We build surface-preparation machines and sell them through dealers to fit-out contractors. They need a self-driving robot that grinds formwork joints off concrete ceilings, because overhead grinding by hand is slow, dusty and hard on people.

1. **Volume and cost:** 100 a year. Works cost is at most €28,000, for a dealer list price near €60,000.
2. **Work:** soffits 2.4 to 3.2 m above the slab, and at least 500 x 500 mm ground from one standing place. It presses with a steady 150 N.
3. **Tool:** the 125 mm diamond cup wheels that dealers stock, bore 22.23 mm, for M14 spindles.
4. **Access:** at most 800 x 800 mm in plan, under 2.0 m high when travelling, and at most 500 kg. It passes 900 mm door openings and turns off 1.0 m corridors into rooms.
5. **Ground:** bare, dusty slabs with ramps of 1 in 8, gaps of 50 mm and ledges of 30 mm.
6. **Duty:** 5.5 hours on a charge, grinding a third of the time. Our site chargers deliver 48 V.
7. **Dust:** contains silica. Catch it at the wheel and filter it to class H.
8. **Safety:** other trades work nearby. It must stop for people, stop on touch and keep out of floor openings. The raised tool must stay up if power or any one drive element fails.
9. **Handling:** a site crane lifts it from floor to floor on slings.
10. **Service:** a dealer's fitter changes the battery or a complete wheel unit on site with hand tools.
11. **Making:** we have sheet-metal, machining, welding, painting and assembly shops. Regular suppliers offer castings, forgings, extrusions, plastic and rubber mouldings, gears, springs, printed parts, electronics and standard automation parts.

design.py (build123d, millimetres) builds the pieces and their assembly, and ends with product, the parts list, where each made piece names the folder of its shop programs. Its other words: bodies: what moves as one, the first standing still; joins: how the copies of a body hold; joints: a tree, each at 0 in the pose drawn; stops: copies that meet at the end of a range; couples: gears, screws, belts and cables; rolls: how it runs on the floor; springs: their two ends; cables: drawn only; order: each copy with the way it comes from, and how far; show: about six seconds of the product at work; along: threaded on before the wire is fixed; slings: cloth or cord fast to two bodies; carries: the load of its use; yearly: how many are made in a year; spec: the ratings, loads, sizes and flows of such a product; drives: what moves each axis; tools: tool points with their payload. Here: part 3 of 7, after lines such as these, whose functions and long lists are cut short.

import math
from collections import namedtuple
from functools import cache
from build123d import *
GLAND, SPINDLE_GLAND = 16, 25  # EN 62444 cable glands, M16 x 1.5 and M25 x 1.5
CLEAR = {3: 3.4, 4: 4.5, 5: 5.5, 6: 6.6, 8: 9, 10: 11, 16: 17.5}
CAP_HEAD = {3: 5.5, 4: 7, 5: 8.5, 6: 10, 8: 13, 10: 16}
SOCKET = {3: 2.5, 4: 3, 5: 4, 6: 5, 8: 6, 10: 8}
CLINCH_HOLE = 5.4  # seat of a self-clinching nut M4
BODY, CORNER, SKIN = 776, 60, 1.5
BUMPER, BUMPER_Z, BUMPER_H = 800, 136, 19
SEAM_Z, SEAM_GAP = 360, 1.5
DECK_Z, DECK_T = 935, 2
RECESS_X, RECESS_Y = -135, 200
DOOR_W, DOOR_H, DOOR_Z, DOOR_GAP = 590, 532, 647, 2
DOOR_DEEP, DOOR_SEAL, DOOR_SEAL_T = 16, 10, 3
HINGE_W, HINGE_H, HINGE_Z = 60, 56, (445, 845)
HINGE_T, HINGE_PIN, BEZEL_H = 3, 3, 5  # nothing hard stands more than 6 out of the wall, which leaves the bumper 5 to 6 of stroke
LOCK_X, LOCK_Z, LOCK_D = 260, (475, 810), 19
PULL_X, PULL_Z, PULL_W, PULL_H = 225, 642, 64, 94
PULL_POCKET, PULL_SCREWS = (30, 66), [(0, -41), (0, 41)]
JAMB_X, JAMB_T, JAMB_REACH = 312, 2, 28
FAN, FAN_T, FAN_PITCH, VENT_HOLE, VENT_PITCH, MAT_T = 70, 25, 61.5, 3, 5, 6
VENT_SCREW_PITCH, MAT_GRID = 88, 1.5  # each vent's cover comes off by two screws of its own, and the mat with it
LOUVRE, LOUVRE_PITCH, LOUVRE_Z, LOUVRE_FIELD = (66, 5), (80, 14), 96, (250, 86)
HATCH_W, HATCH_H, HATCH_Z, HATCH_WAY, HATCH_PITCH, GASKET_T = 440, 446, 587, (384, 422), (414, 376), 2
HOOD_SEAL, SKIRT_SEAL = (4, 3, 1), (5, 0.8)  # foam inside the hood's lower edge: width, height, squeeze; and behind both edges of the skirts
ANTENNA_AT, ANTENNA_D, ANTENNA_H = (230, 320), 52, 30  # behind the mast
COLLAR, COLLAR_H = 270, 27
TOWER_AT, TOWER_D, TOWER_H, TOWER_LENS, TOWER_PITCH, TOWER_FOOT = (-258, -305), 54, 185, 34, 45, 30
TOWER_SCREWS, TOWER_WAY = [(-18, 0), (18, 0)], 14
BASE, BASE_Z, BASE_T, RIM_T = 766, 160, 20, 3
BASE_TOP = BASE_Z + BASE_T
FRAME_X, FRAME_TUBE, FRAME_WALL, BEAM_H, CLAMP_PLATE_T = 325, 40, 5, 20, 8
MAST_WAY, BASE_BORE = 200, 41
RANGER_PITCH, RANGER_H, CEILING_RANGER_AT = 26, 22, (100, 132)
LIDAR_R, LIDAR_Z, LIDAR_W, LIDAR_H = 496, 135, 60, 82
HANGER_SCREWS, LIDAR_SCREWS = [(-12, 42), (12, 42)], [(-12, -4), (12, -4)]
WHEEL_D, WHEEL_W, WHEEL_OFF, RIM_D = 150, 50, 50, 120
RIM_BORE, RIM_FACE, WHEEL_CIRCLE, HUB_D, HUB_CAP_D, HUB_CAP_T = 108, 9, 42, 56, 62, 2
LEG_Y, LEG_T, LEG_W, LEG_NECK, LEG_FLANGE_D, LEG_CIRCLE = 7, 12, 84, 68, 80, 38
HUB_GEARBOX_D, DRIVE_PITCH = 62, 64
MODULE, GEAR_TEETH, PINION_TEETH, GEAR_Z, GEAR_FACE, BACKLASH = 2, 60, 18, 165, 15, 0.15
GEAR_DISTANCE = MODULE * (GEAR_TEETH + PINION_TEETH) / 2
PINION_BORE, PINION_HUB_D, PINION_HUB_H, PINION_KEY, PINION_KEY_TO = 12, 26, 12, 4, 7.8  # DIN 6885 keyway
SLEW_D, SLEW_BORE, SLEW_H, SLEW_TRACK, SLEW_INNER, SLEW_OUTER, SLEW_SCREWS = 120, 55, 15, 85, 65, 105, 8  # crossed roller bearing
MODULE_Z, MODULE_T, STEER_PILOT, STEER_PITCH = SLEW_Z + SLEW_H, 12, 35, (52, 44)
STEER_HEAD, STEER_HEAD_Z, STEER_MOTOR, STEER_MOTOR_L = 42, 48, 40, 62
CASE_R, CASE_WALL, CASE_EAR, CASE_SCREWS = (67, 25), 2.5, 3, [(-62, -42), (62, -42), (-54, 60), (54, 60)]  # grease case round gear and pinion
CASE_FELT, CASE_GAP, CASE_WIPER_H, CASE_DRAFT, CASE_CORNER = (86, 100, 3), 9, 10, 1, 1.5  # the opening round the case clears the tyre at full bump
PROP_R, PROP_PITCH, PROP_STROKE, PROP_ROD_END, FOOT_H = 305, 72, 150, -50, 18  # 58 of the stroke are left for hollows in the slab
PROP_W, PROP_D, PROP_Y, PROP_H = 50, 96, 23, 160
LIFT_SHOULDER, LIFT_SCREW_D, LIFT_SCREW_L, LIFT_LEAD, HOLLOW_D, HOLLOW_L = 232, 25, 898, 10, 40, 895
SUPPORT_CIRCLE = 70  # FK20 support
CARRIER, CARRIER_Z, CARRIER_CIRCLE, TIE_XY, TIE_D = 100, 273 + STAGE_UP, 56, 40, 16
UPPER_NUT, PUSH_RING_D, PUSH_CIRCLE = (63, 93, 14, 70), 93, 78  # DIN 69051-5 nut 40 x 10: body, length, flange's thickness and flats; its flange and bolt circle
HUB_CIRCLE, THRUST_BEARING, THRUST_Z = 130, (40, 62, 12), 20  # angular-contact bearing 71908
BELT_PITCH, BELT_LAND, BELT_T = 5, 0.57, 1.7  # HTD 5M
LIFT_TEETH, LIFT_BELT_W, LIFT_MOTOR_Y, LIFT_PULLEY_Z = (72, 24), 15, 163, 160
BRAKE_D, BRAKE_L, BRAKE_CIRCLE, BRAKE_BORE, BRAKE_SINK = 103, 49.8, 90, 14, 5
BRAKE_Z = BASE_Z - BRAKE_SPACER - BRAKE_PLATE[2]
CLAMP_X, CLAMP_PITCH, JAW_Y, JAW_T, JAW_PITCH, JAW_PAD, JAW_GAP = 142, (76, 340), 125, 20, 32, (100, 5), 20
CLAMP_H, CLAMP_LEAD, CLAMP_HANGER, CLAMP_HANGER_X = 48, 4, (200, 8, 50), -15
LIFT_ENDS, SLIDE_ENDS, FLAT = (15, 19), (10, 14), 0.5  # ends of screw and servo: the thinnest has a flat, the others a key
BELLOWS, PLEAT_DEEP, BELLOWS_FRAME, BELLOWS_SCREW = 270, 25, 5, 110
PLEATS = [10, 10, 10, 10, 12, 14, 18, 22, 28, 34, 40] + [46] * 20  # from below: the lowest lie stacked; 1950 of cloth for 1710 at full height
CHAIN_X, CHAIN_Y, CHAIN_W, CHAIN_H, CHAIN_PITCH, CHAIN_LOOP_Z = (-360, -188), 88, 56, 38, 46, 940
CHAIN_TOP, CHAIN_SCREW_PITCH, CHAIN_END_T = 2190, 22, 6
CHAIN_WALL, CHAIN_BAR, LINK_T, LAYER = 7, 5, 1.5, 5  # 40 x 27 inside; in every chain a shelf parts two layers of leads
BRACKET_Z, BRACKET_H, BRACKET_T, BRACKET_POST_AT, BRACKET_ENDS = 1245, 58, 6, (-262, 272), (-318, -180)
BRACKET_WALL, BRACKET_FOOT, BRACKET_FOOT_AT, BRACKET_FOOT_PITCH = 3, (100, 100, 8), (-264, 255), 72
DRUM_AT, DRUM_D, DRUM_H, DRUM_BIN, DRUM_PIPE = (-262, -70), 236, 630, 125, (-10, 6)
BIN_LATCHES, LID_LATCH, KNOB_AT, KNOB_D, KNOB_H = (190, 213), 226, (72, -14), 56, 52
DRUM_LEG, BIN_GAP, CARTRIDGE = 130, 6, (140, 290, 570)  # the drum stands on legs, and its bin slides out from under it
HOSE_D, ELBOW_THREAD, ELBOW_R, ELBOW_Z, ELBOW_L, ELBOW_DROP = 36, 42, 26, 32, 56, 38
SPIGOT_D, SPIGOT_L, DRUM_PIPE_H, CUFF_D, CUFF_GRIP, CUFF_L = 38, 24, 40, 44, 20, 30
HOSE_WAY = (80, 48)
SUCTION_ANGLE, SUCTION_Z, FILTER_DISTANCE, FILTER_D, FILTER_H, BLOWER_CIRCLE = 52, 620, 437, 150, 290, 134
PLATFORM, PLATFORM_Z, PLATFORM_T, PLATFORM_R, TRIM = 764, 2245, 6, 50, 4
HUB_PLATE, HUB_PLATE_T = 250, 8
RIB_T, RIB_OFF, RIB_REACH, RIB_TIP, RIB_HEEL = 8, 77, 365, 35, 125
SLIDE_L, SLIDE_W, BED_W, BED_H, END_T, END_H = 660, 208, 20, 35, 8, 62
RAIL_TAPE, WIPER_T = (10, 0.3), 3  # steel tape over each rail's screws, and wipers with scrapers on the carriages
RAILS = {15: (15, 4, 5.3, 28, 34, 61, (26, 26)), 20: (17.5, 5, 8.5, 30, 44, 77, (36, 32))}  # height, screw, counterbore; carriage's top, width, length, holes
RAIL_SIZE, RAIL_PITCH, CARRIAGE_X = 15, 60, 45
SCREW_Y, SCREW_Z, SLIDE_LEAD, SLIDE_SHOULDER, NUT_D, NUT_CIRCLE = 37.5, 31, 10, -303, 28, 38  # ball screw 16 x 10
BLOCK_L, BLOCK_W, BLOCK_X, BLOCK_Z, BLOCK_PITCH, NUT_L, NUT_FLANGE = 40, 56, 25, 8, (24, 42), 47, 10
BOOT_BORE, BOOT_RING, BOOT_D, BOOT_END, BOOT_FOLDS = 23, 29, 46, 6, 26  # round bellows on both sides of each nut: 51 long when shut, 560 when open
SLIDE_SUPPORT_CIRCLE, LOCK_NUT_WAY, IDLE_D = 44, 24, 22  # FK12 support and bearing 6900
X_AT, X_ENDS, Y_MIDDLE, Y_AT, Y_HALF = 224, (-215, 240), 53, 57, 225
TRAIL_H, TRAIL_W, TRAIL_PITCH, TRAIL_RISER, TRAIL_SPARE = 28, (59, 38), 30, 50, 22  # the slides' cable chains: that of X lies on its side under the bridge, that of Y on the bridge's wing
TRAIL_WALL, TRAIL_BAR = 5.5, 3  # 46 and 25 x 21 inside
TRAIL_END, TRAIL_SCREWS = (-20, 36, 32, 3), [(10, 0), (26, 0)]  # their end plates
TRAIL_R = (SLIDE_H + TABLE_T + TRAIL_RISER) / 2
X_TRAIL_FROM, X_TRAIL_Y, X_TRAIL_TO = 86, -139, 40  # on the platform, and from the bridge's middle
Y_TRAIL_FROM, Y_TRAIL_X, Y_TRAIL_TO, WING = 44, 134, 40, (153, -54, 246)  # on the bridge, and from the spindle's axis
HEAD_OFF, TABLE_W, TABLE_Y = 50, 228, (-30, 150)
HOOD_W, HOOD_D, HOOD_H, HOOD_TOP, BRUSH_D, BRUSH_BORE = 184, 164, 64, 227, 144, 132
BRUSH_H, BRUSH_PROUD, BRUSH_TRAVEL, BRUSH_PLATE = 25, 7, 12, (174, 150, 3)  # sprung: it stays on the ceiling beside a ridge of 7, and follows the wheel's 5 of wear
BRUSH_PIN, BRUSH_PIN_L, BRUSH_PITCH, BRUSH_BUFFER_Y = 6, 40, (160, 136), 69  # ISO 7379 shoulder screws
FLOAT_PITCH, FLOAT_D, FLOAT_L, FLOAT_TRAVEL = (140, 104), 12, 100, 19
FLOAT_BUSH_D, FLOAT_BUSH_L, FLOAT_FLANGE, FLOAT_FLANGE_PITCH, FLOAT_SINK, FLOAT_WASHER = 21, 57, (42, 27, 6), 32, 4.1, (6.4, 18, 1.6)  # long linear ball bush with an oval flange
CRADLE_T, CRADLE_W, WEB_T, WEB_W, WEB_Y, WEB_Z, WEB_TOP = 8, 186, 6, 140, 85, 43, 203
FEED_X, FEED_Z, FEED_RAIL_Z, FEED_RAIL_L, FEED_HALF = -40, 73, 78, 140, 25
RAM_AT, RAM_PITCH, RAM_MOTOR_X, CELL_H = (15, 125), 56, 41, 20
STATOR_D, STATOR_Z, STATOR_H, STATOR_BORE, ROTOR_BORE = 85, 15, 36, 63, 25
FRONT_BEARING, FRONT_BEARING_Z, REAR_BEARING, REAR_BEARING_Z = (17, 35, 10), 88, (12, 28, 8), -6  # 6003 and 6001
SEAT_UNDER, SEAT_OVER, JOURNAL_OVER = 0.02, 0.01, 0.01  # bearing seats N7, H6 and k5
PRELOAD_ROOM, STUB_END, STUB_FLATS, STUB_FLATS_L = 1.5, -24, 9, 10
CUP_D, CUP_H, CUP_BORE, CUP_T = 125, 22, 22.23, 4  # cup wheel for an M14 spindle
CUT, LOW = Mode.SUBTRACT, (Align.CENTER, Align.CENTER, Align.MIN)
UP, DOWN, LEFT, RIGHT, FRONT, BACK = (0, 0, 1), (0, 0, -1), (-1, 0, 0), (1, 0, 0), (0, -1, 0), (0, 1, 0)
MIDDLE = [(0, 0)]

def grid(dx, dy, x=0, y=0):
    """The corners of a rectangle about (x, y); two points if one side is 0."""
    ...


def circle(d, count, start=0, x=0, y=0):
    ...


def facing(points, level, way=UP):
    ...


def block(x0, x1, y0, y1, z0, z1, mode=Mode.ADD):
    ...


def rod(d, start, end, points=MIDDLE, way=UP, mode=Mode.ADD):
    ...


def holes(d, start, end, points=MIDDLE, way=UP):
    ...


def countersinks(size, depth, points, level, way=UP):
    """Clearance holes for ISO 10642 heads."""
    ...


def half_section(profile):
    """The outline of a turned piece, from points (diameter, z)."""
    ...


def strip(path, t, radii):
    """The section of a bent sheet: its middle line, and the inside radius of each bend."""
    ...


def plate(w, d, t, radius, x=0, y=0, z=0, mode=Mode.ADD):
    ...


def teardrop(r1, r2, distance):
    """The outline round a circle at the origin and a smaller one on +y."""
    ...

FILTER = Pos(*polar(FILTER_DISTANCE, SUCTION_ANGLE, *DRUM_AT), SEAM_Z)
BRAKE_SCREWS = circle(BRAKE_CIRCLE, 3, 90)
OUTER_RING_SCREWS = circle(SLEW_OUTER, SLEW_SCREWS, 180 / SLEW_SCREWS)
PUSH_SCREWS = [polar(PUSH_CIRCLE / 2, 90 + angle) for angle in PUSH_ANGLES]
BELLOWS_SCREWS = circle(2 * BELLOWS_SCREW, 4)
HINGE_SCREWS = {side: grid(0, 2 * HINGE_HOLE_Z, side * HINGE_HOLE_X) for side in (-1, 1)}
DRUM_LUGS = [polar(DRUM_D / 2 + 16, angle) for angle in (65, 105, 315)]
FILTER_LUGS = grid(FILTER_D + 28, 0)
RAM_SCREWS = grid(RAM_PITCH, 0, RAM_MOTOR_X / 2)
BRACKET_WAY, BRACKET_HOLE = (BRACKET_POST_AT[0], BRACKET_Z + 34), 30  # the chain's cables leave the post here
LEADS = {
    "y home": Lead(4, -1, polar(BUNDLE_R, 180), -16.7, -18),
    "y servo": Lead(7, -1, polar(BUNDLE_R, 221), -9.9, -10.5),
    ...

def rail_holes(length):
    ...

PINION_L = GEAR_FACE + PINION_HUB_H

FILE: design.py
# Standard parts


@cache
def make_screw(standard, size, length):
    shank = [(0, -length), (0.8 * size, -length), (size, 0.1 * size - length)]
    dome = (1.9 if size < 6 else 1.75) * size
    head = {
        "ISO4762": [(size, 0), (CAP_HEAD[size], 0), (CAP_HEAD[size], size), (0, size)],
        "ISO7380": [(size, 0), (dome, 0), (dome, 0.08 * size), (0.9 * dome, 0.22 * size), (0.41 * dome, 0.55 * size), (0, 0.55 * size)],
        "ISO10642": [(size, -0.62 * size), (2.24 * size, 0), (0, 0)],
        "ISO4026": [(size, 0), (0, 0)],
    }[standard]
    with BuildPart() as part:
        revolve(half_section(shank + head), Axis.Z)
        with BuildSketch(Plane.XY.offset(head[-1][1])):
            RegularPolygon((SOCKET[size] if standard == "ISO4762" else 0.55 * size) / 2, 6, major_radius=False)
        extrude(amount=-0.4 * size, mode=CUT)
    return part.part


def turned(profile):
    with BuildPart() as part:
        revolve(half_section(profile), Axis.Z)
    return part.part


def sleeve(bore, d, z0, z1):
    return turned([(bore, z0), (d, z0), (d, z1), (bore, z1)])


@cache
def make_clinch_nut():
    return turned([(4, -0.9), (CLINCH_HOLE, -0.9), (CLINCH_HOLE, 0), (7.9, 0), (7.9, 2), (4, 2)])


@cache
def make_lock_nut(size):
    flats, height, overall = {4: (7, 3.2, 5), 5: (8, 4.7, 6.2)}[size]  # ISO 10511
    with BuildPart() as part:
        with BuildSketch():
            RegularPolygon(flats / 2, 6, major_radius=False)
        extrude(amount=height)
        rod(0.9 * flats, height, overall)
        holes(size, 0, overall)
    return part.part


@cache
def make_washer(bore, d, t):
    return sleeve(bore, d, 0, t)


@cache
def make_gland():
    with BuildPart() as part:
        revolve(half_section([(0, -8), (GLAND, -8), (GLAND, 0), (15.2, 0), (15.2, 5.5), (21.2, 5.5), (21.2, 19), (15.2, 25), (0, 25)]), Axis.Z)
        with BuildSketch():
            RegularPolygon(9.5, 6, major_radius=False)
        extrude(amount=3.5)
        holes(8, -8, 25)
    return part.part


ANGLE_GLANDS = {SPINDLE_GLAND: (19, 44, 30, 33), GLAND: (15, 32, 19, 21)}  # height of the entry, its reach, body, cap nut
CORE_WAYS = circle(9.2, 3, -30)  # in the larger one's sealing insert


@cache
def make_angle_gland(size):
    z, reach, body, nut = ANGLE_GLANDS[size]
    d, ways = (LEADS["phase U"].d, CORE_WAYS) if size == SPINDLE_GLAND else (LEADS["spindle signals"].d, MIDDLE)
    with BuildPart() as part:  # the leads come in along +x; seal and cage are drawn as one with the body
        rod(size, -8, 0)
        plate(body, body, z + body / 2, 4)
        rod(size, -reach, 0, [(0, z)], RIGHT)
        rod(nut, -reach, -body / 2 - 4, [(0, z)], RIGHT)
        holes(size - 6, -8, z + size / 2 - 2)
        holes(size - 6, 12 - reach, 0, [(0, z)], RIGHT)
        holes(d, -reach, 12 - reach, [(a, z - b) for a, b in ways], RIGHT)
    return part.part


@cache
def make_wave_washer():
    t, high = 0.4, PRELOAD_ROOM + 0.3
    with BuildPart() as part:
        rod(FRONT_BEARING[1] - 0.5, 0, high)
        holes(29.5, 0, high)
        extrude(Plane.XZ * strip([(9 * k, high - t / 2 if k % 2 else t / 2) for k in range(-2, 3)], t, [4] * 3), amount=20, both=True, mode=Mode.INTERSECT)
    return part.part


@cache
def make_standoff(size, length, stud):
    with BuildPart() as part:
        with BuildSketch():
            RegularPolygon(CAP_HEAD[size] / 2, 6, major_radius=False)
        extrude(amount=length)
        rod(size, -stud, 0)
        holes(size, length - 2.5 * size, length)
    return part.part

@cache
def make_bearing_ring(bore, d, width, inner):
    track, ball = bore + 0.32 * (d - bore) + 0.2 * (not inner), width / 4
    seat = bore if inner else d  # the balls are drawn as one ridge on the inner ring
    return turned([(seat, 0), (track, 0), (track, ball), (track + 2 * ball, 2 * ball), (track, 3 * ball), (track, width), (seat, width)])


@cache
def make_float_post():
    d = FLOAT_D - 0.01
    with BuildPart() as part:
        revolve(half_section([(6, 0), (d - 1, 0), (d, 0.5), (d, FLOAT_L - 0.5), (d - 1, FLOAT_L), (6, FLOAT_L), (6, FLOAT_L - 18), (0, FLOAT_L - 18), (0, 18), (6, 18)]), Axis.Z)
    return part.part


@cache
def make_brush_pin():
    top = BRUSH_PIN_L + 4.5
    with BuildPart() as part:
        revolve(half_section([(0, -9.5), (5, -9.5), (5, 0), (BRUSH_PIN, 0), (BRUSH_PIN, BRUSH_PIN_L), (10, BRUSH_PIN_L), (10, top), (0, top)]), Axis.Z)
        with BuildSketch(Plane.XY.offset(top)):
            RegularPolygon(1.5, 6, major_radius=False)
        extrude(amount=-2.5, mode=CUT)
    return part.part


@cache
def make_float_bush():
    length, width, t = FLOAT_FLANGE
    with BuildPart() as part:  # its flange lies on z = 0; the balls are left out
        plate(length, width, t, 10)
        rod(FLOAT_BUSH_D, t - FLOAT_BUSH_L, 0)
        holes(FLOAT_D + 0.03, t - FLOAT_BUSH_L, t)
        with Locations(*facing(grid(FLOAT_FLANGE_PITCH, 0), t)):
            CounterBoreHole(CLEAR[4] / 2, 3.75, FLOAT_SINK, t)
    return part.part


@cache
def make_catch():
    with BuildPart() as part:  # drawn let go, as one piece
        revolve(half_section([(0, -BEAM_H - 7), (6, -BEAM_H - 7), (6, -BEAM_H), (12, -BEAM_H), (12, 0), (14, 0), (14, 14), (25, 20), (25, 28), (18, 32), (0, 32)]), Axis.Z)
        with BuildSketch():
            RegularPolygon(8.5, 6, major_radius=False)
        extrude(amount=6)
    return part.part


@cache
def make_buffer(d, height):
    return turned([(0, -10), (6, -10), (6, 0), (d, 0), (d, height - 2), (d - 4, height), (0, height)])


@cache
def make_eye_bolt():
    with BuildPart() as part:  # DIN 580 M16; its ring stands in line with the slings, which lean out along y
        revolve(half_section([(0, -27), (16, -27), (16, 0), (35, 0), (35, 5), (22, 12), (0, 12)]), Axis.Z)
        with Locations(Pos(0, 0, 31) * Rot(0, 90, 0)):
            Torus(24.5, 7)
    return part.part




def servo_case(flange, pilot, bolts, hole, shaft, length):
    """A servo on its flange face, with the shaft toward -z; brake and encoder lie in its rear."""
    with BuildPart() as part:
        plate(flange, flange, length - 18, 3)
        for angle in range(45, 360, 90):  # room for the screws along the corners
            with Locations(Rot(0, 0, angle)):
                block(bolts / 2 - hole, flange, -flange / 2, flange / 2, 8, length, CUT)
        rod(flange - 12, length - 18, length)
        rod(pilot, -3, 0)
        holes(hole, 0, 8, circle(bolts, 4, 45))
        holes(shaft + 0.2, -3, 22)
        holes(0.6 * flange + 1, 22, 0.55 * length)
        holes(shaft + 0.2, 0.55 * length, 0.55 * length + 12)
    return part.part


def keyed_end(d, z0, z1):
    """A shaft's end with its DIN 6885 key on +x."""
    width = KEYS[d]
    block(0, d / 2 + 0.4 * width, -width / 2 + 0.02, width / 2 - 0.02, z0 + 1, z1)


KEYS = {12: 4, 14: 5, 15: 5, 19: 6}


def servo_rotor(flange, shaft, reach, length):
    with BuildPart() as part:
        rod(shaft, -reach, 0.55 * length + 11.8)
        rod(0.6 * flange, 22.2, 0.55 * length - 0.2)
        keyed_end(shaft, -reach, -reach + 19)
    return part.part


@cache
def make_lift_servo():
    return servo_case(80, 70, 90, 6.6, LIFT_ENDS[1], 165)


@cache
def make_lift_rotor():
    return servo_rotor(80, LIFT_ENDS[1], 40, 165)


@cache
def make_slide_servo():
    return servo_case(60, 50, 70, 5.5, SLIDE_ENDS[1], 105)


@cache
def make_slide_rotor():
    return servo_rotor(60, SLIDE_ENDS[1], 30, 105)


BRAKE_HUB, BRAKE_DISC = (30, 7, 27), (78, 7, 14)  # diameter, from, to


@cache
def make_brake_body():
    with BuildPart() as part:  # flange, armature and coil as one, drawn let go
        rod(BRAKE_D, 0, BRAKE_L)
        holes(BRAKE_HUB[0] + 2, 0, BRAKE_L)
        holes(BRAKE_DISC[0] + 2, BRAKE_DISC[1] - 0.1, BRAKE_DISC[2] + 0.1)
        with Locations(*facing(BRAKE_SCREWS, BRAKE_L)):
            CounterBoreHole(2.65, 4.5, BRAKE_SINK)
    return part.part


@cache
def make_brake_rotor():
    width = KEYS[BRAKE_BORE]
    with BuildPart() as part:
        rod(*BRAKE_HUB)
        rod(*BRAKE_DISC)
        holes(BRAKE_BORE + 0.02, *BRAKE_HUB[1:])
        block(0, BRAKE_BORE / 2 + 0.4 * width + 0.2, -width / 2, width / 2, *BRAKE_HUB[1:], CUT)
    return part.part


@cache
def make_case_felt():
    bore, d, t = CASE_FELT
    return sleeve(bore, d, 0, t + 0.3)  # it presses on the gear's underside


@cache
def make_case_wiper():
    with BuildPart() as part:
        extrude(teardrop(CASE_R[0] + CASE_GAP, CASE_R[1] + CASE_GAP, GEAR_DISTANCE), amount=CASE_WIPER_H, dir=UP)
        extrude(teardrop(*[r - 0.6 for r in CASE_R], GEAR_DISTANCE), amount=CASE_WIPER_H, dir=UP, mode=CUT)  # it presses on the case
    return part.part


HUB_FACE = WHEEL_OFF + WHEEL_W / 2 - RIM_FACE


@cache
def make_wheel_drive():
    with BuildPart() as part:  # z runs out along the axle, from the steering axis
        plate(78, 78, 8, 6, z=LEG_Y - 8)
        plate(60, 60, 76, 10, z=LEG_Y - 84)
        rod(52, LEG_Y - 100, LEG_Y - 84)
        rod(HUB_GEARBOX_D, LEG_Y, HUB_FACE - 10.3)
        holes(CLEAR[6], LEG_Y - 8, LEG_Y, grid(DRIVE_PITCH, DRIVE_PITCH))
        holes(30.2, HUB_FACE - 45, HUB_FACE)
        holes(48.4, HUB_FACE - 45.2, HUB_FACE - 29.8)
    return part.part


@cache
def make_wheel_hub():
    with BuildPart() as part:
        revolve(half_section([(0, HUB_FACE), (HUB_D, HUB_FACE), (HUB_D, HUB_FACE - 10), (30, HUB_FACE - 10), (30, HUB_FACE - 30), (48, HUB_FACE - 30), (48, HUB_FACE - 45), (0, HUB_FACE - 45)]), Axis.Z)
        holes(6, HUB_FACE - 10, HUB_FACE, circle(WHEEL_CIRCLE, 4, 45))
    return part.part


@cache
def make_tyre():
    with BuildPart() as part:
        revolve(half_section([(RIM_D + 0.2, 0), (WHEEL_D, 0), (WHEEL_D, WHEEL_W), (RIM_D + 0.2, WHEEL_W)]), Axis.Z)
        fillet(part.edges().filter_by(GeomType.CIRCLE).group_by(SortBy.RADIUS)[-1], 5)
    return part.part


@cache
def make_hub_cap():
    return turned([(0, 0), (HUB_CAP_D - 0.4, 0), (HUB_CAP_D - 0.4, HUB_CAP_T), (0, HUB_CAP_T)])


@cache
def make_steering_motor():
    axis, end = STEER_HEAD_Z + STEER_HEAD / 2, STEER_HEAD / 2 + STEER_MOTOR_L
    with BuildPart() as part:
        plate(64, 56, 6, 5)
        rod(52, 6, STEER_HEAD_Z)
        plate(STEER_HEAD, STEER_HEAD, STEER_HEAD, 5, z=STEER_HEAD_Z)  # bevel stage
        with BuildSketch(Plane(origin=(0, STEER_HEAD / 2 - 5, axis), z_dir=BACK)):
            RectangleRounded(STEER_MOTOR, STEER_MOTOR, 5)
        extrude(amount=STEER_MOTOR_L + 5)
        rod(STEER_MOTOR - 2, end, end + 12, [(0, axis)], BACK)
        rod(STEER_PILOT, -4, 0)
        holes(CLEAR[5], 0, 6, grid(*STEER_PITCH))
        holes(PINION_BORE + 0.2, -4, 14)
        holes(40.4, 13.8, 30.2)
    return part.part


@cache
def make_steering_shaft():
    end = GEAR_Z - MODULE_Z - MODULE_T
    with BuildPart() as part:
        rod(PINION_BORE - 0.02, end, 14)
        rod(40, 14, 30)
        keyed_end(PINION_BORE, end, end + PINION_L - 1)
    return part.part


@cache
def make_slewing_outer_ring():
    t, c = SLEW_TRACK + 0.5, SLEW_H / 2
    with BuildPart() as part:
        revolve(half_section([(t, 0), (SLEW_D, 0), (SLEW_D, SLEW_H), (t, SLEW_H), (t, c + 4.2), (t + 8.4, c), (t, c - 4.2)]), Axis.Z)
        holes(CLEAR[5], 0, SLEW_H, OUTER_RING_SCREWS)
        holes(9.5, 0, 5.4, OUTER_RING_SCREWS)
    return part.part


@cache
def make_slewing_inner_ring():
    t, c = SLEW_TRACK, SLEW_H / 2
    with BuildPart() as part:  # the rollers are drawn as one ridge
        revolve(half_section([(SLEW_BORE, 0), (t - 0.5, 0), (t - 0.5, c - 4.2), (t, c - 4.2), (t + 8.4, c), (t, c + 4.2), (t - 0.5, c + 4.2), (t - 0.5, SLEW_H - 0.3), (SLEW_BORE, SLEW_H - 0.3)]), Axis.Z)
        holes(5, 0, SLEW_H, circle(SLEW_INNER, SLEW_SCREWS))
    return part.part


@cache
def make_prop_cylinder():
    with BuildPart() as part:  # its flange bears on the base plate from below
        plate(PROP_PITCH + 22, PROP_D + 8, 10, 6, 0, PROP_Y, -10)
        plate(PROP_W, PROP_W, PROP_H, 8)
        plate(PROP_W, PROP_D, 30, 12, 0, PROP_Y, PROP_H)
        rod(42, PROP_H - 90, PROP_H, [(0, 48)])
        rod(40, PROP_ROD_END + 8, -10)
        holes(CLEAR[8], -10, 0, grid(PROP_PITCH, 0))
        holes(25.2, PROP_ROD_END + 8, PROP_H - 2)
    return part.part


@cache
def make_prop_rod():
    with BuildPart() as part:
        rod(25, PROP_ROD_END, PROP_H - 3)
        holes(12, PROP_ROD_END, PROP_ROD_END + 24)
    return part.part


@cache
def make_prop_foot():
    with BuildPart() as part:
        revolve(half_section([(0, -FOOT_H), (64, -FOOT_H), (64, 4 - FOOT_H), (26, -7), (0, -7)]), Axis.Z)
        with BuildSketch():
            RegularPolygon(9.5, 6, major_radius=False)
        extrude(amount=-7)
        rod(12, 0, 20)
    return part.part


def pulley_d(teeth):
    return teeth * BELT_PITCH / math.pi - 2 * BELT_LAND


@cache
def make_pulley(teeth, belt, bore, hub):
    """Hub from z = 0 to 9, the teeth above it; the set screw bears on the shaft's flat, or a quarter turn from its key."""
    d = pulley_d(teeth)
    with BuildPart() as part:
        with BuildSketch(Plane.XY.offset(10)):
            Circle(d / 2)
            with PolarLocations(d / 2 - 0.7, teeth):
                Circle(1.5, mode=CUT)
        extrude(amount=belt + 2)
        rod(hub, 0, 9)
        rod(d + 5, 9, 10)
        rod(d + 5, belt + 12, belt + 13)
        holes(bore + 0.02, 0, belt + 13)
        if bore in KEYS:
            block(0, bore / 2 + 0.4 * KEYS[bore] + 0.2, -KEYS[bore] / 2, KEYS[bore] / 2, 0, belt + 13, CUT)
        holes(4, 0, hub / 2, [(0, 4.5)], BACK)
    return part.part


@cache
def make_belt(teeth, distance, width):
    """From a pulley at the origin to one on +x; drawn by its back."""
    with BuildPart() as part:  # its teeth are left off
        for grow, mode in ((BELT_T, Mode.ADD), (0, CUT)):
            extrude(Rot(0, 0, -90) * teardrop(*[pulley_d(n) / 2 + grow for n in teeth], distance), amount=width, dir=UP, mode=mode)
    return part.part


def support_housing(flange, bolts, hole, thick, d, length, inner):
    """Stands on its flange, and is lined up on the ball nut before its screws are tightened."""
    with BuildPart() as part:
        plate(flange, flange, thick, 5)
        rod(d, thick, length - 1)
        holes(hole, 0, length, circle(bolts, 4, 45))
        holes(inner + 0.2, 0, length)
        holes(inner + 4.2, 3.9, length - 4.9)
    return part.part


def support_rings(journal, inner, length, nut):
    """The inner rings of the two angular-contact bearings, their spacers and the lock nut."""
    return turned([(journal, -nut), (inner, -nut), (inner, 4), (inner + 4, 4), (inner + 4, length - 5), (inner, length - 5), (inner, length), (journal, length)])  # as one piece


@cache
def make_lift_support():
    return support_housing(68, SUPPORT_CIRCLE, CLEAR[6], 22, 57, LIFT_SHOULDER - BASE_TOP, 32)


@cache
def make_lift_support_rings():
    return support_rings(20, 32, LIFT_SHOULDER - BASE_TOP, BASE_TOP - LIFT_PULLEY_Z)


@cache
def make_slide_support():
    return support_housing(44, SLIDE_SUPPORT_CIRCLE, CLEAR[4], 10, 36, SLIDE_L / 2 + SLIDE_SHOULDER, 19)


@cache
def make_slide_support_rings():
    return support_rings(12, 19, SLIDE_L / 2 + SLIDE_SHOULDER, 11)


LIFT_JOURNAL, SLIDE_JOURNAL, SLIDE_THREAD = LIFT_SHOULDER - LIFT_PULLEY_Z, SLIDE_L / 2 + SLIDE_SHOULDER + 11, SLIDE_L / 2 - SLIDE_SHOULDER + 1


@cache
def make_inner_screw():
    with BuildPart() as part:
        rod(LIFT_SCREW_D, 0, LIFT_SCREW_L)
        rod(20, -LIFT_JOURNAL, 0)
        rod(LIFT_ENDS[0], -LIFT_JOURNAL - 26, -LIFT_JOURNAL)
        keyed_end(LIFT_ENDS[0], -LIFT_JOURNAL - 26, -LIFT_JOURNAL - 2)
        low, high = (BRAKE_Z - LIFT_SHOULDER - z for z in BRAKE_HUB[:0:-1])
        rod(BRAKE_BORE, low - 1, -LIFT_JOURNAL - 26)
        keyed_end(BRAKE_BORE, low - 1, high)
    return part.part


@cache
def make_lower_nut():
    bore, (_, seat, width) = LIFT_SCREW_D + 0.2, THRUST_BEARING
    with BuildPart() as part:  # its head holds the hollow screw's thrust bearing
        revolve(half_section([(bore, -45), (HOLLOW_D, -45), (HOLLOW_D, 0), (72, 0), (72, 40), (seat - 5, 40), (seat - 5, THRUST_Z + width), (seat, THRUST_Z + width), (seat, THRUST_Z), (seat - 5, THRUST_Z), (seat - 5, THRUST_Z - 2), (bore, THRUST_Z - 2)]), Axis.Z)
        holes(6, 0, 16, circle(CARRIER_CIRCLE, 4))
    return part.part


@cache
def make_hollow_screw():
    bore, width = LIFT_SCREW_D + 0.2, THRUST_BEARING[2]
    return turned([(bore, 0), (HOLLOW_D, 0), (HOLLOW_D, width), (HOLLOW_D + 6, width), (HOLLOW_D + 6, width + 6), (HOLLOW_D, width + 6), (HOLLOW_D, HOLLOW_L), (bore, HOLLOW_L)])


@cache
def make_upper_nut():
    body, length, t, flats = UPPER_NUT
    with BuildPart() as part:  # it hangs under the push ring by its flange
        rod(PUSH_RING_D, -t, 0)
        with Locations(Rot(0, 0, 45)):
            block(-flats / 2, flats / 2, -PUSH_RING_D, PUSH_RING_D, -t, 0, Mode.INTERSECT)
        rod(body, -length, -t)
        holes(HOLLOW_D + 0.2, -length, 0)
        holes(CLEAR[8], -t, 0, PUSH_SCREWS)
    return part.part


@cache
def make_slide_screw():
    with BuildPart() as part:
        rod(16, 0, SLIDE_THREAD)
        rod(10 + JOURNAL_OVER, SLIDE_THREAD, SLIDE_THREAD + 9)
        rod(12, -SLIDE_JOURNAL, 0)
        rod(SLIDE_ENDS[0], -SLIDE_JOURNAL - 21, -SLIDE_JOURNAL)
        block(-6, 6, -6, FLAT - SLIDE_ENDS[0] / 2, -SLIDE_JOURNAL - 21, -SLIDE_JOURNAL - 2, CUT)
    return part.part


@cache
def make_slide_nut():
    with BuildPart() as part:
        rod(48, -NUT_FLANGE, 0)
        block(-24, 24, -20, 20, -NUT_FLANGE, 0, Mode.INTERSECT)
        rod(NUT_D, 0, NUT_L)
        holes(16.2, -NUT_FLANGE, NUT_L)
        holes(CLEAR[5], -NUT_FLANGE, 0, circle(NUT_CIRCLE, 4, 45))
    return part.part


NUT_AT = [saddle + BLOCK_X - BLOCK_L / 2 for saddle in (-X_AT, Y_AT)]
BOOTS = {  # slide, from, to
    f"{axis} {end} bellows": (k, *span) for k, (axis, nut) in enumerate(zip("XY", NUT_AT))
    for end, span in (("drive", (SLIDE_SHOULDER - 1, nut - NUT_FLANGE)), ("idle", (nut + NUT_L, SLIDE_L / 2)))
}


@cache
def make_screw_bellows(name):
    """All four are one size, drawn as far open as each stands."""
    length, cloth = BOOTS[name][2] - BOOTS[name][1], 0.6
    step = (length - 2 * BOOT_END - cloth) / (2 * BOOT_FOLDS)
    folds = [(BOOT_D if k % 2 else BOOT_BORE + 2 * cloth, BOOT_END + cloth / 2 + k * step, cloth / 2 if k % 2 else -cloth / 2) for k in range(1, 2 * BOOT_FOLDS)]
    outside = [p for d, z, half in folds for p in ([(d, z - half), (d, z + half)] if half > 0 else [(d, z)])]
    inside = [p for d, z, half in folds for p in ([(d - 2 * cloth, z)] if half > 0 else [(BOOT_BORE, z + half), (BOOT_BORE, z - half)])]
    ring = [(BOOT_BORE, BOOT_END + cloth), (BOOT_BORE, 0), (BOOT_RING, 0), (BOOT_RING, BOOT_END)]
    return turned([*ring, *outside, *[(d, length - z) for d, z in ring[::-1]], *inside[::-1]])


def rail_section(size, play):
    w, n, h = size / 2 + play, 0.365 * size + play, RAILS[size][0]
    half = [(w, -play), (w, 0.45 * h), (n, 0.58 * h), (n, 0.68 * h), (w, 0.8 * h), (w, h + play)]
    with BuildSketch(Plane.YZ) as section:
        Polygon(*half, *[(-y, z) for y, z in half[::-1]], align=None)
    return section.sketch


@cache
def make_rail(size, length):
    height, screw, sink = RAILS[size][:3]
    with BuildPart() as part:
        extrude(rail_section(size, 0), amount=length / 2, both=True)
        with Locations(*facing(rail_holes(length), height)):
            CounterBoreHole(CLEAR[screw] / 2, CAP_HEAD[screw] / 2 + 0.3, sink)
        if size == RAIL_SIZE:
            block(-length / 2, length / 2, -RAIL_TAPE[0] / 2, RAIL_TAPE[0] / 2, height - RAIL_TAPE[1], height, CUT)
    return part.part


@cache
def make_rail_tape():
    with BuildPart() as part:
        Box(SLIDE_L, *RAIL_TAPE, align=LOW)
    return part.part


@cache
def make_carriage(size):
    _, screw, _, top, width, length, pitch = RAILS[size]
    with BuildPart() as part:
        block(11 - length / 2, length / 2 - 11, -width / 2, width / 2, 4.5, top)
        block(-length / 2, length / 2, 0.5 - width / 2, width / 2 - 0.5, 4.5, top - 1)
        if size == RAIL_SIZE:
            block(-length / 2 - WIPER_T, length / 2 + WIPER_T, 2 - width / 2, width / 2 - 2, 4.5, top - 4)
        extrude(rail_section(size, 0.1), amount=length, both=True, mode=CUT)
        holes(screw, top - screw - 1, top, grid(*pitch))
    return part.part


@cache
def make_clamp_module():
    with BuildPart() as part:  # its base lies on z = 0, its sliders toward -z; the screw is left-handed in one half
        block(-46, 46, -185, 185, -6, 0)
        block(-30, 30, -185, 185, -CLAMP_H + 8, -6)
        block(-24, 24, -175, 175, -CLAMP_H, -12, CUT)
        rod(42, 185, 300, [(0, -26)], BACK)
        holes(CLEAR[6], -6, 0, grid(*CLAMP_PITCH))
        holes(10.1, -183.1, 183.1, [(0, -26)], BACK)
    return part.part


@cache
def make_clamp_lead_screw():
    return turned([(0, -183), (10, -183), (10, -174.9), (16, -174.9), (16, 174.9), (10, 174.9), (10, 183), (0, 183)])


@cache
def make_clamp_slider():
    with BuildPart() as part:
        block(-23.9, 23.9, -25, 25, -CLAMP_H, -12.1)
        holes(16.2, -25, 25, [(0, -26)], BACK)
        holes(6, -CLAMP_H, 14 - CLAMP_H, grid(JAW_PITCH, JAW_PITCH))
    return part.part


RAM_TOP = WEB_TOP - WEB_T - CELL_H


@cache
def make_feed_cylinder():
    with BuildPart() as part:  # its motor stands beside it, so that it stays within the platform's edge
        plate(RAM_MOTOR_X + 39, 40, 36, 5, (RAM_MOTOR_X - 1) / 2)
        plate(40, 40, RAM_TOP - FEED_HALF - 44, 5, z=36)
        plate(38, 38, 100, 5, RAM_MOTOR_X, 0, 36)
        holes(5, 0, 14, RAM_SCREWS)
        holes(16.2, 40, RAM_TOP)
    return part.part


@cache
def make_feed_rod():
    with BuildPart() as part:
        rod(16, 41 + FEED_HALF, RAM_TOP)
        holes(8, RAM_TOP - 14, RAM_TOP)
    return part.part


@cache
def make_load_cell():
    with BuildPart() as part:
        revolve(half_section([(0, -10), (8, -10), (8, 0), (30, 0), (30, CELL_H - 3), (14, CELL_H - 3), (14, CELL_H), (6, CELL_H), (6, CELL_H - 12), (0, CELL_H - 12)]), Axis.Z)
        block(-15, 15, -15, 15, -10, CELL_H, Mode.INTERSECT)
        for y in (-15, 12):  # spanner flats
            block(-15, 15, y, y + 3, 0, 8, CUT)
    return part.part


@cache
def make_spindle_stator():
    return turned([(STATOR_BORE, -5), (STATOR_D - 5, -5), (STATOR_D - 5, 0), (STATOR_D, 0), (STATOR_D, STATOR_H), (STATOR_D - 5, STATOR_H), (STATOR_D - 5, STATOR_H + 6), (STATOR_BORE, STATOR_H + 6)])


@cache
def make_spindle_rotor():
    return sleeve(ROTOR_BORE, STATOR_BORE - 1.2, 0, STATOR_H)


@cache
def make_cup_wheel():
    with BuildPart() as part:
        revolve(half_section([(CUP_BORE, 0), (62, 0), (90, CUP_H - 9), (CUP_D, CUP_H - 9), (CUP_D, CUP_H - 5), (88, CUP_H - 5), (60, CUP_T), (CUP_BORE, CUP_T)]), Axis.Z)
        with BuildSketch(Plane.XY.offset(CUP_H - 5)):  # diamond segments
            Circle(CUP_D / 2 - 0.5)
            Circle(CUP_D / 2 - 12, mode=CUT)
            with PolarLocations(CUP_D / 2 - 6, 10):
                Rectangle(20, 7, mode=CUT)
        extrude(amount=5)
    return part.part


@cache
def make_wheel_nut():
    with BuildPart() as part:
        rod(40, 0, 4)
        with BuildSketch(Plane.XY.offset(4)):
            RegularPolygon(11, 6, major_radius=False)
        extrude(amount=6)
        holes(14, 0, 10)
    return part.part


@cache
def make_brush_ring():
    return sleeve(BRUSH_BORE, BRUSH_D, 0, BRUSH_H)


# Bought pieces of the outside


def band(outer, inner, radius, height):
    with BuildPart() as part:
        plate(outer, outer, height, radius)
        fillet(part.edges().filter_by(Plane.XY), min(height, outer - inner) / 4)
        plate(inner, inner, height, radius - (outer - inner) / 2, mode=CUT)
    return part.part


@cache
def make_bumper():
    return band(BUMPER, BASE + 2 * RIM_T, CORNER + (BUMPER - BODY) / 2, BUMPER_H)


@cache
def make_edge_trim():
    return band(PLATFORM + 2 * TRIM, PLATFORM, PLATFORM_R + TRIM, PLATFORM_T + 4)


BELLOWS_Z, BELLOWS_H = DECK_Z + COLLAR_H + BELLOWS_FRAME, sum(PLEATS)
CHAIN_END_Y = RIB_OFF + RIB_T / 2 - CHAIN_Y


def pleat_edge(z, width, swing):
    a, b = (width + swing) / 2, (width - swing) / 2
    return Wire.make_polygon([(a, -b, z), (a, b, z), (-a, b, z), (-a, -b, z)])


@cache
def make_bellows():
    """Folded from one sheet: a crest of one side meets a trough of the next."""
    levels, z = [(0, 0)], 0
    for pitch in PLEATS:
        levels += [(z + pitch / 4, PLEAT_DEEP), (z + 3 * pitch / 4, -PLEAT_DEEP)]
        z += pitch
    with BuildPart() as part:
        for cloth, mode in ((0, Mode.ADD), (3, CUT)):
            add(Solid.make_loft([pleat_edge(height, BELLOWS - PLEAT_DEEP - cloth, swing) for height, swing in [*levels, (z, 0)]], ruled=True), mode=mode)
    return part.part


@cache
def make_bellows_frame():
    with BuildPart() as part:
        plate(HUB_PLATE, HUB_PLATE, BELLOWS_FRAME, 5)
        plate(MAST_WAY, MAST_WAY, BELLOWS_FRAME, 8, mode=CUT)
        holes(4, 0, BELLOWS_FRAME, BELLOWS_SCREWS)
    return part.part


def chain_loop(r, height, width, pitch, runs, first, t, bar):
    """A cable chain about its loop's centre: both runs point to +z, its width to +y; the pins begin at first."""
    h = height / 2
    with BuildLine() as path:
        Line((-r, runs[0]), (-r, 0))
        ThreePointArc((-r, 0), (0, -r), (r, 0))
        Line((r, 0), (r, runs[1]))
    line = path.wire()
    along = lambda s: Location(line.position_at(s / line.length), line.tangent_at(s / line.length).get_signed_angle(Vector(1, 0)))
    links = round((line.length - 2 * first) / pitch)
    step = (line.length - 2 * first) / links
    pins = [first + k * step for k in range(links + 1)]
    with BuildSketch() as cheek:
        add(strip([(-r, runs[0]), (-r, -r), (0, -r)], height, [r - h - 0.5]))
        add(strip([(0, -r), (r, -r), (r, runs[1])], height, [r - h - 0.5]))
        with Locations(*map(along, pins)):
            with Locations((0, -h), (0, h)):
                RegularPolygon(round(h / 4), 4, mode=CUT)
    with BuildSketch() as bars:
        with Locations(*[along(s + step / 2) for s in pins[:-1]]):
            Rectangle(round(0.4 * pitch), LINK_T)  # shelf
            with Locations(*grid(0, height - bar - 1)):  # crossbars, of channel section
                Rectangle(round(0.4 * pitch), bar)
            with Locations(*grid(0, height - bar - 1 - LINK_T)):
                Rectangle(round(0.4 * pitch) - 2 * LINK_T, bar - LINK_T, mode=CUT)
    with BuildSketch() as heads:
        with Locations(*map(along, pins)):
            Circle(round(h / 4))
    with BuildPart() as part:
        for y in (1, 1 + t - LINK_T, width - 1 - t, width - 1 - LINK_T):  # each cheek is an outer and an inner plate on its pins
            extrude(Plane.XZ.offset(-y) * cheek.sketch, amount=LINK_T, dir=BACK)
        for y in (0, width - 1 - t):
            extrude(Plane.XZ.offset(-y) * heads.sketch, amount=1 + t, dir=BACK)
        extrude(Plane.XZ.offset(-1 - t) * bars.sketch, amount=width - 2 - 2 * t, dir=BACK)
    return part.part


@cache
def make_cable_chain():
    return chain_loop((CHAIN_X[1] - CHAIN_X[0]) / 2, CHAIN_H, CHAIN_W, CHAIN_PITCH, (BRACKET_Z + 20 - CHAIN_LOOP_Z, CHAIN_TOP - CHAIN_LOOP_Z), 36, CHAIN_WALL, CHAIN_BAR)


# Each loop travels half as far as its slide, and keeps TRAIL_SPARE of straight chain at the end of the travel
X_LOOP = X_ENDS[0] + X_TRAIL_TO - TRAIL_SPARE + (X_AT - X_ENDS[0]) / 2
Y_TRAIL_END = Y_MIDDLE + Y_AT - HEAD_OFF + Y_TRAIL_TO
Y_LOOP = Y_TRAIL_END + TRAIL_SPARE + (Y_HALF - Y_AT) / 2


@cache
def make_x_chain():
    return chain_loop(TRAIL_R, TRAIL_H, TRAIL_W[0], TRAIL_PITCH, (X_AT + X_TRAIL_TO - X_LOOP, X_TRAIL_FROM - X_LOOP), 28, TRAIL_WALL, TRAIL_BAR)


@cache
def make_y_chain():
    return chain_loop(TRAIL_R, TRAIL_H, TRAIL_W[1], TRAIL_PITCH, (Y_LOOP - Y_TRAIL_END, Y_LOOP - Y_TRAIL_FROM), 28, TRAIL_WALL, TRAIL_BAR)


@cache
def make_slide_chain_end(axis):
    start, end, width, t = TRAIL_END
    with BuildPart() as part:  # its tongue fits between the cheeks of the end link
        plate(end - start, width, t, 3, (start + end) / 2)
        if axis == "X":
            side, top = (TRAIL_H / 2 - t, TRAIL_H / 2), t + TRAIL_W[0] - 2 - TRAIL_WALL
            block(0, 4, *side, t, top)
            block(start, 0, *side, t + TRAIL_WALL, top)
        else:
            y = TRAIL_W[1] / 2 - 1 - TRAIL_WALL
            block(start, 0, -y, y, t, t + 4)
        countersinks(4, t, TRAIL_SCREWS, t)
    return part.part


@cache
def make_lower_chain_end():
    with BuildPart() as part:  # lies between the cheeks of the first link
        block(-CHAIN_H / 2, CHAIN_END_T - CHAIN_H / 2, 1 + CHAIN_WALL, CHAIN_W - 1 - CHAIN_WALL, -9, 9)
        holes(5, -CHAIN_H / 2, CHAIN_END_T - CHAIN_H / 2, grid(CHAIN_SCREW_PITCH, 0, CHAIN_W / 2), RIGHT)
    return part.part


@cache
def make_upper_chain_end():
    with BuildPart() as part:  # lies on the cheek of the last link
        block(-CHAIN_H / 2, CHAIN_H / 2, CHAIN_END_Y, 1, -10, 10)
        holes(5, CHAIN_END_Y, 1, grid(CHAIN_SCREW_PITCH, 0), BACK)
    return part.part


def toggle_latch(angle, z, reach):
    """Its lever lies below the seam at z, and its bail reaches over the catch above it."""
    with Locations(Rot(0, 0, angle) * Pos(DRUM_D / 2, 0, z)):
        block(-0.9, 5, -13, 13, -55, -8)
        block(5, 11, -8, 8, -48, -8)
        block(2, 5, -13, 13, -8, reach)
        block(2, 5, -9, 9, 0, reach - 4, CUT)


@cache
def make_separator():
    d, h, low, suction = DRUM_D, DRUM_H, DRUM_BIN, SUCTION_Z - SEAM_Z
    size, foot, top = CARTRIDGE
    inlet = [(*DRUM_PIPE, h + DRUM_PIPE_H), (*DRUM_PIPE, h - 30), (DRUM_PIPE[0], d / 2 - 28, h - 30), (DRUM_PIPE[0] - 34, d / 2 - 34, h - 34)]
    with BuildPart() as part:
        revolve(half_section([(d - 2, low), (d + 3, low), (d + 3, low + 2), (d, low + 4), (d, h - 16), (d + 3, h - 14), (d + 3, h - 2), (d - 2, h), (0, h), (0, h - 1), (d - 2, h - 1)]), Axis.Z)
        revolve(Rot(0, 0, -55) * half_section([(d - 1, low), (d + 3.4, low), (d + 3.4, low - 4), (d + 0.4, low - 4), (d + 0.4, low - 6), (d + 7, low - 6), (d + 7, low + 2), (d - 1, low + 2)]), Axis.Z, 110)  # takes the bin's rim at the back
        rod(34, DRUM_LEG, DRUM_LEG + 3, DRUM_LUGS)
        holes(CLEAR[8], DRUM_LEG, DRUM_LEG + 3, DRUM_LUGS)
        toggle_latch(LID_LATCH, h - 25, 22)
        for angle in BIN_LATCHES:
            with Locations(Rot(0, 0, angle) * Pos(d / 2, 0, low)):
                block(-0.5, 5, -3, 3, 33, 41)
        # The pipe in the lid turns along the wall, so that the air whirls and drops its grit; it leaves through the cartridge's core and the side spigot
        revolve(half_section([(0, suction - 24), (60, suction - 24), (60, foot), (size, foot), (size, top), (0, top)]), Axis.Z)
        for bore, mode in ((SPIGOT_D, Mode.ADD), (SPIGOT_D - 3, CUT)):
            for a, b in zip(inlet, inlet[1:]):
                with Locations(Plane(origin=a, z_dir=Vector(b) - Vector(a))):
                    Cylinder(bore / 2, math.dist(a, b), align=LOW, mode=mode)
            with Locations(*inlet[1:3]):
                Sphere(bore / 2 + 1, mode=mode)
            with Locations(Rot(0, 0, SUCTION_ANGLE)):
                rod(bore, 0, d / 2 + SPIGOT_L, [(0, suction)], RIGHT, mode)
        revolve(half_section([(0, suction - 22), (56, suction - 22), (56, foot + 2), (size - 6, foot + 2), (size - 6, top - 2), (0, top - 2)]), Axis.Z, mode=CUT)
    return part.part


@cache
def make_shaker_knob():
    with BuildPart() as part:  # beats the cartridge clean
        rod(KNOB_D, 0, KNOB_H)
        fillet(part.edges().group_by(Axis.Z)[-1], 16)
    return part.part


@cache
def make_dust_bin():
    d, top = DRUM_D, DRUM_BIN
    return turned([(0, BIN_GAP), (d, BIN_GAP), (d, top - 4), (d + 3, top - 4), (d + 3, top), (d - 2, top), (d - 2, BIN_GAP + 1), (0, BIN_GAP + 1)])


@cache
def make_bin_clip():
    with BuildPart() as part:  # drawn shut, as one piece
        toggle_latch(0, DRUM_BIN, 45)
        holes(DRUM_D, 0, DRUM_BIN)
    return part.part

@cache
def make_hose_elbow():
    bore = SPIGOT_D - 5
    with BuildPart() as part:
        rod(ELBOW_THREAD + 8, 0, 4)
        rod(ELBOW_THREAD, -16, 0)
        rod(SPIGOT_D, -ELBOW_DROP, ELBOW_Z - ELBOW_R)
        holes(bore, -ELBOW_DROP, ELBOW_Z - ELBOW_R)
        with BuildSketch(Plane.XY.offset(ELBOW_Z - ELBOW_R)):
            Circle(SPIGOT_D / 2)
            Circle(bore / 2, mode=CUT)
        revolve(axis=Axis((ELBOW_R, 0, ELBOW_Z - ELBOW_R), BACK), revolution_arc=90)
        rod(SPIGOT_D, ELBOW_R, ELBOW_L, [(0, ELBOW_Z)], RIGHT)
        holes(bore, ELBOW_R, ELBOW_L, [(0, ELBOW_Z)], RIGHT)
    return part.part


@cache
def make_hose_cuff():
    end = CUFF_L - CUFF_GRIP
    with BuildPart() as part:  # the spigot ends on z = 0, and the hose is bonded in above it
        revolve(half_section([(SPIGOT_D, -CUFF_GRIP), (CUFF_D - 1, -CUFF_GRIP), (CUFF_D - 1, end - 3), (CUFF_D - 4, end), (HOSE_D + 0.4, end), (HOSE_D + 0.4, 0), (SPIGOT_D, 0)]), Axis.Z)
        add(sleeve(CUFF_D - 2, CUFF_D, 4 - CUFF_GRIP, 13 - CUFF_GRIP))  # band
        rod(7, -8, 8, [(CUFF_D / 2 + 2, 8.5 - CUFF_GRIP)], RIGHT)  # worm
    return part.part


@cache
def make_grommet(hole, wall):
    bore = hole - 3
    return turned([(bore, 1.5), (hole + 2, 1.5), (hole + 2, 0), (hole, 0), (hole, -wall), (hole + 2, -wall), (hole + 2, -wall - 1.5), (bore, -wall - 1.5)])


@cache
def make_edge_guard(w, d, wall):
    with BuildPart() as part:
        plate(w, d, wall, 15, z=-wall)
        for z in (0, -wall - 1.5):
            plate(w + 5, d + 5, 1.5, 17.5, z=z)
        plate(w - 3, d - 3, wall + 3, 13.5, z=-wall - 1.5, mode=CUT)
    return part.part


@cache
def make_hose_diaphragm():
    with BuildPart() as part:  # closes round the hose, which passes aslant
        add(make_edge_guard(*HOSE_WAY, SKIN))
        plate(*HOSE_WAY, SKIN, 15, z=-SKIN)
        with Locations(Pos(0, 0, -SKIN) * Rot(0, SUCTION_ANGLE, 0)):
            Cylinder(HOSE_D / 2, HOSE_WAY[0], mode=CUT)
    return part.part


@cache
def make_foot_grommet():
    wall = BRACKET_FOOT[2]
    with BuildPart() as part:  # split, with a way for each lead
        add(make_grommet(BRACKET_HOLE, wall))
        rod(BRACKET_HOLE, -wall, 0)
        for lead in LEADS.values():
            holes(lead.d, -wall, 0, [lead.place])
    return part.part


@cache
def make_post_plug():
    bore = FRAME_TUBE - 2 * BRACKET_WALL
    with BuildPart() as part:  # its ribs are left off
        plate(FRAME_TUBE, FRAME_TUBE, 2, BRACKET_WALL + 2)
        plate(bore, bore, 6, 2, z=-6)
        plate(bore - 4, bore - 4, 6, 1, z=-6, mode=CUT)
    return part.part


@cache
def make_antenna():
    with BuildPart() as part:
        revolve(half_section([(0, -14), (22, -14), (22, 0), (ANTENNA_D, 0), (ANTENNA_D - 4, ANTENNA_H), (0, ANTENNA_H)]), Axis.Z)
        fillet(part.edges().group_by(Axis.Z)[-1], 10)
    return part.part


@cache
def make_range_sensor():
    with BuildPart() as part:
        plate(RANGER_PITCH + 8, 20, RANGER_H, 3)
        rod(12, RANGER_H, RANGER_H + 1)  # its window stands proud, so that no dust gathers on it
        holes(CLEAR[4], 0, RANGER_H, grid(RANGER_PITCH, 0))
    return part.part


@cache
def make_lidar():
    with BuildPart() as part:
        plate(LIDAR_W, LIDAR_W, 34, 20, z=-34)
        fillet(part.edges().group_by(Axis.Z)[0], 4)
        holes(4, -10, 0, LIDAR_SCREWS)
    return part.part


@cache
def make_lidar_optics():
    return turned([(0, -34), (50, -34), (46, -50), (30, 3 - LIDAR_H), (22, -LIDAR_H), (0, -LIDAR_H)])


@cache
def make_tower_body():
    with BuildPart() as part:
        rod(TOWER_D, 0, TOWER_H)
        fillet(part.edges().group_by(Axis.Z)[-1], 5)
        for k in range(3):
            z = TOWER_FOOT + k * TOWER_PITCH
            add(sleeve(TOWER_D - 8, TOWER_D + 2, z, z + TOWER_LENS), mode=CUT)
        holes(4, 0, 10, TOWER_SCREWS)
        holes(TOWER_WAY + 8, 0, 20)
    return part.part


@cache
def make_tower_lens():
    return sleeve(TOWER_D - 8, TOWER_D, 0, TOWER_LENS)


@cache
def make_stop_button():
    return turned([(0, -47), (21, -47), (21, -13), (22, -13), (22, 0), (29.5, 0), (29.5, 8), (20, 8), (20, 13), (40, 13), (40, 21), (32, 26), (16, 28), (0, 28)])


@cache
def make_charging_socket():
    return turned([(0, -30), (20, -30), (20, -13), (22, -13), (22, 0), (30, 0), (30, 3), (26, 3), (26, BEZEL_H), (0, BEZEL_H)])  # its pins lie behind the wall, under a flat cap


@cache
def make_release_key():
    with BuildPart() as part:  # its key is drawn off
        revolve(half_section([(0, -44), (21, -44), (21, -13), (22, -13), (22, 0), (29.5, 0), (29.5, 3), (22, BEZEL_H), (0, BEZEL_H)]), Axis.Z)
        block(-1, 1, -4, 4, -3, BEZEL_H, CUT)
    return part.part


def frame_seal(outer, inner, t, radii):
    with BuildPart() as part:
        plate(*outer, t, radii[0])
        plate(*inner, t, radii[1], mode=CUT)
    return part.part


@cache
def make_door_seal():
    return frame_seal((DOOR_W + 2 * DOOR_SEAL_T, DOOR_H + 2 * DOOR_SEAL_T), (DOOR_W, DOOR_H), DOOR_SEAL, (3, 0.2))  # wipes in the door's gap, whose edge squeezes it by a third


@cache
def make_hood_seal():
    width, height, squeeze = HOOD_SEAL
    with BuildPart() as part:  # stuck on the middle deck; the hood's wall comes down round it, and squeezes it by a quarter
        for inset, mode in ((SKIN - squeeze, Mode.ADD), (SKIN - squeeze + width, CUT)):
            with BuildSketch() as outline:
                RectangleRounded(BODY - 2 * inset, BODY - 2 * inset, CORNER - inset)
                with Locations((RECESS_X + inset, 0)):
                    Rectangle(BODY, 2 * (RECESS_Y + inset), align=(Align.MAX, Align.CENTER), mode=CUT)
            extrude(outline.sketch, amount=height, mode=mode)
    return part.part


@cache
def make_skirt_seal():
    (height, t), inner = SKIRT_SEAL, BODY - 4
    return frame_seal((inner + 2 * t,) * 2, (inner,) * 2, height, (CORNER - 2 + t, CORNER - 2))  # the skirts squeeze it to 0.5


@cache
def make_hatch_gasket():
    with BuildPart() as part:
        add(frame_seal((HATCH_W, HATCH_H), HATCH_WAY, GASKET_T, (10, 4)))
        holes(CLEAR[4], 0, GASKET_T, grid(*HATCH_PITCH))
    return part.part


@cache
def make_fan_filter():
    with BuildPart() as part:
        plate(FAN, FAN, MAT_T, 4, z=-MAT_T)
        holes(FAN - 3, -MAT_T, 0)
        for w, d in ((FAN, 3), (3, FAN)):  # the mat lies on this cross
            block(-w / 2, w / 2, -d / 2, d / 2, -MAT_T, MAT_GRID - MAT_T)
        holes(4.3, -MAT_T, 0, grid(FAN_PITCH, FAN_PITCH))
    return part.part


@cache
def make_fan_mat():
    return turned([(0, -MAT_T), (FAN - 3, -MAT_T), (FAN - 3, 0), (0, 0)])


@cache
def make_hatch_mat():
    with BuildPart() as part:
        plate(*LOUVRE_FIELD, MAT_T, 8, z=-MAT_T)
    return part.part


OUTLET_D, OUTLET_L, OUTLET_Z, DUCT_DEEP = 40, 92, 30, 30  # the blower's outlet and its duct


@cache
def make_exhaust_duct():
    w, h = LOUVRE_FIELD
    with BuildPart() as part:  # slips over the blower's outlet as the hatch goes on
        plate(w, h, DUCT_DEEP, 8, z=-DUCT_DEEP)
        plate(w - 18, h - 18, DUCT_DEEP - 10, 4, z=10 - DUCT_DEEP, mode=CUT)
        holes(OUTLET_D - 1.5, -DUCT_DEEP, 0, [(-FILTER.position.X, SEAM_Z + FILTER_H + OUTLET_Z - HATCH_Z - LOUVRE_Z)])
    return part.part


@cache
def make_panel_nut(d):
    with BuildPart() as part:
        with BuildSketch():
            RegularPolygon(d / 2 + 2.5, 6, major_radius=False)
            Circle(d / 2, mode=CUT)
        extrude(amount=4)
    return part.part


CAM_Z = -DOOR_DEEP - JAMB_T - 0.1


@cache
def make_lock_barrel():
    return turned([(13.2, CAM_Z + 0.2), (LOCK_D, CAM_Z + 0.2), (LOCK_D, 0), (28, 0), (28, 2), (24, 5), (13.2, 5)])


@cache
def make_lock_cam():
    with BuildPart() as part:
        rod(13, CAM_Z, 3)
        block(-4, 4, -1.5, 1.5, -2, 3, CUT)
        plate(57, 18, 3, 8, 17.5, 0, CAM_Z - 3)
        chamfer(part.faces().filter_by(Plane.XY).filter_by_position(Axis.Z, CAM_Z - 0.1, CAM_Z + 0.1)[0].outer_wire().edges(), 1.5)  # its ramp draws the door in
    return part.part


def hinge_leaf(side, knuckles):
    """Lies on z = 0; its pin runs along y."""
    with BuildPart() as part:
        plate(HINGE_W / 2 - HINGE_T - 0.3, HINGE_H, HINGE_T, 3, side * (HINGE_W / 2 + HINGE_T + 0.3) / 2)
        for y0, y1 in knuckles:
            rod(2 * HINGE_T - 0.4, y0, y1, [(0, HINGE_T)], BACK)
            block(*sorted((side, side * 12)), y0, y1, 0.5, HINGE_T)
        rod(HINGE_PIN + 0.1 * (side > 0), -HINGE_H / 2, HINGE_H / 2, [(0, HINGE_T)], BACK, CUT if side > 0 else Mode.ADD)
        countersinks(4, HINGE_T, HINGE_SCREWS[side], HINGE_T)
    return part.part


@cache
def make_hinge_fixed_leaf():
    return hinge_leaf(-1, [(-HINGE_H / 2, -HINGE_H / 4), (HINGE_H / 4, HINGE_H / 2)])


@cache
def make_hinge_door_leaf():
    return hinge_leaf(1, [(0.1 - HINGE_H / 4, HINGE_H / 4 - 0.1)])


@cache
def make_door_pull():
    with BuildPart() as part:
        plate(PULL_W, PULL_H, 5, 5)
        chamfer(part.edges().group_by(Axis.Z)[-1], 1.5)
        plate(PULL_POCKET[0] + 4, PULL_POCKET[1] + 4, 18, 5, z=-18)
        plate(*PULL_POCKET, 21, 3, z=-16, mode=CUT)
        holes(3, 0, 4.2, PULL_SCREWS)
    return part.part




@cache
def make_filter():
    with BuildPart() as part:
        rod(FILTER_D, 0, FILTER_H)
        rod(36, 0, 3, FILTER_LUGS)
        with Locations(Rot(0, 0, SUCTION_ANGLE + 180)):
            rod(SPIGOT_D, FILTER_D / 2 - 6, FILTER_D / 2 + SPIGOT_L, [(0, SUCTION_Z - SEAM_Z)], RIGHT)
        holes(FILTER_D - 3, 2, FILTER_H - 8)
        add(sleeve(60, 80, 60, FILTER_H - 8))  # cartridge
        with Locations(Rot(0, 0, SUCTION_ANGLE + 180)):
            holes(SPIGOT_D - 3, FILTER_D / 2 - 10, FILTER_D / 2 + SPIGOT_L, [(0, SUCTION_Z - SEAM_Z)], RIGHT)
        holes(50, FILTER_H - 8, FILTER_H)
        holes(5, FILTER_H - 8, FILTER_H, circle(BLOWER_CIRCLE, 3, 30))
        holes(CLEAR[6], 0, 3, FILTER_LUGS)
    return part.part


@cache
def make_blower():
    with BuildPart() as part:
        revolve(half_section([(46, 0), (FILTER_D, 0), (FILTER_D, 4), (118, 4), (118, 58), (104, 66), (84, 66), (84, 118), (76, 124), (0, 124), (0, 46), (46, 46)]), Axis.Z)
        rod(OUTLET_D, 50, OUTLET_L, [(0, OUTLET_Z)], BACK)
        holes(OUTLET_D - 6, 0, OUTLET_L, [(0, OUTLET_Z)], BACK)
        holes(CLEAR[5], 0, 4, circle(BLOWER_CIRCLE, 3, 30))
    return part.part
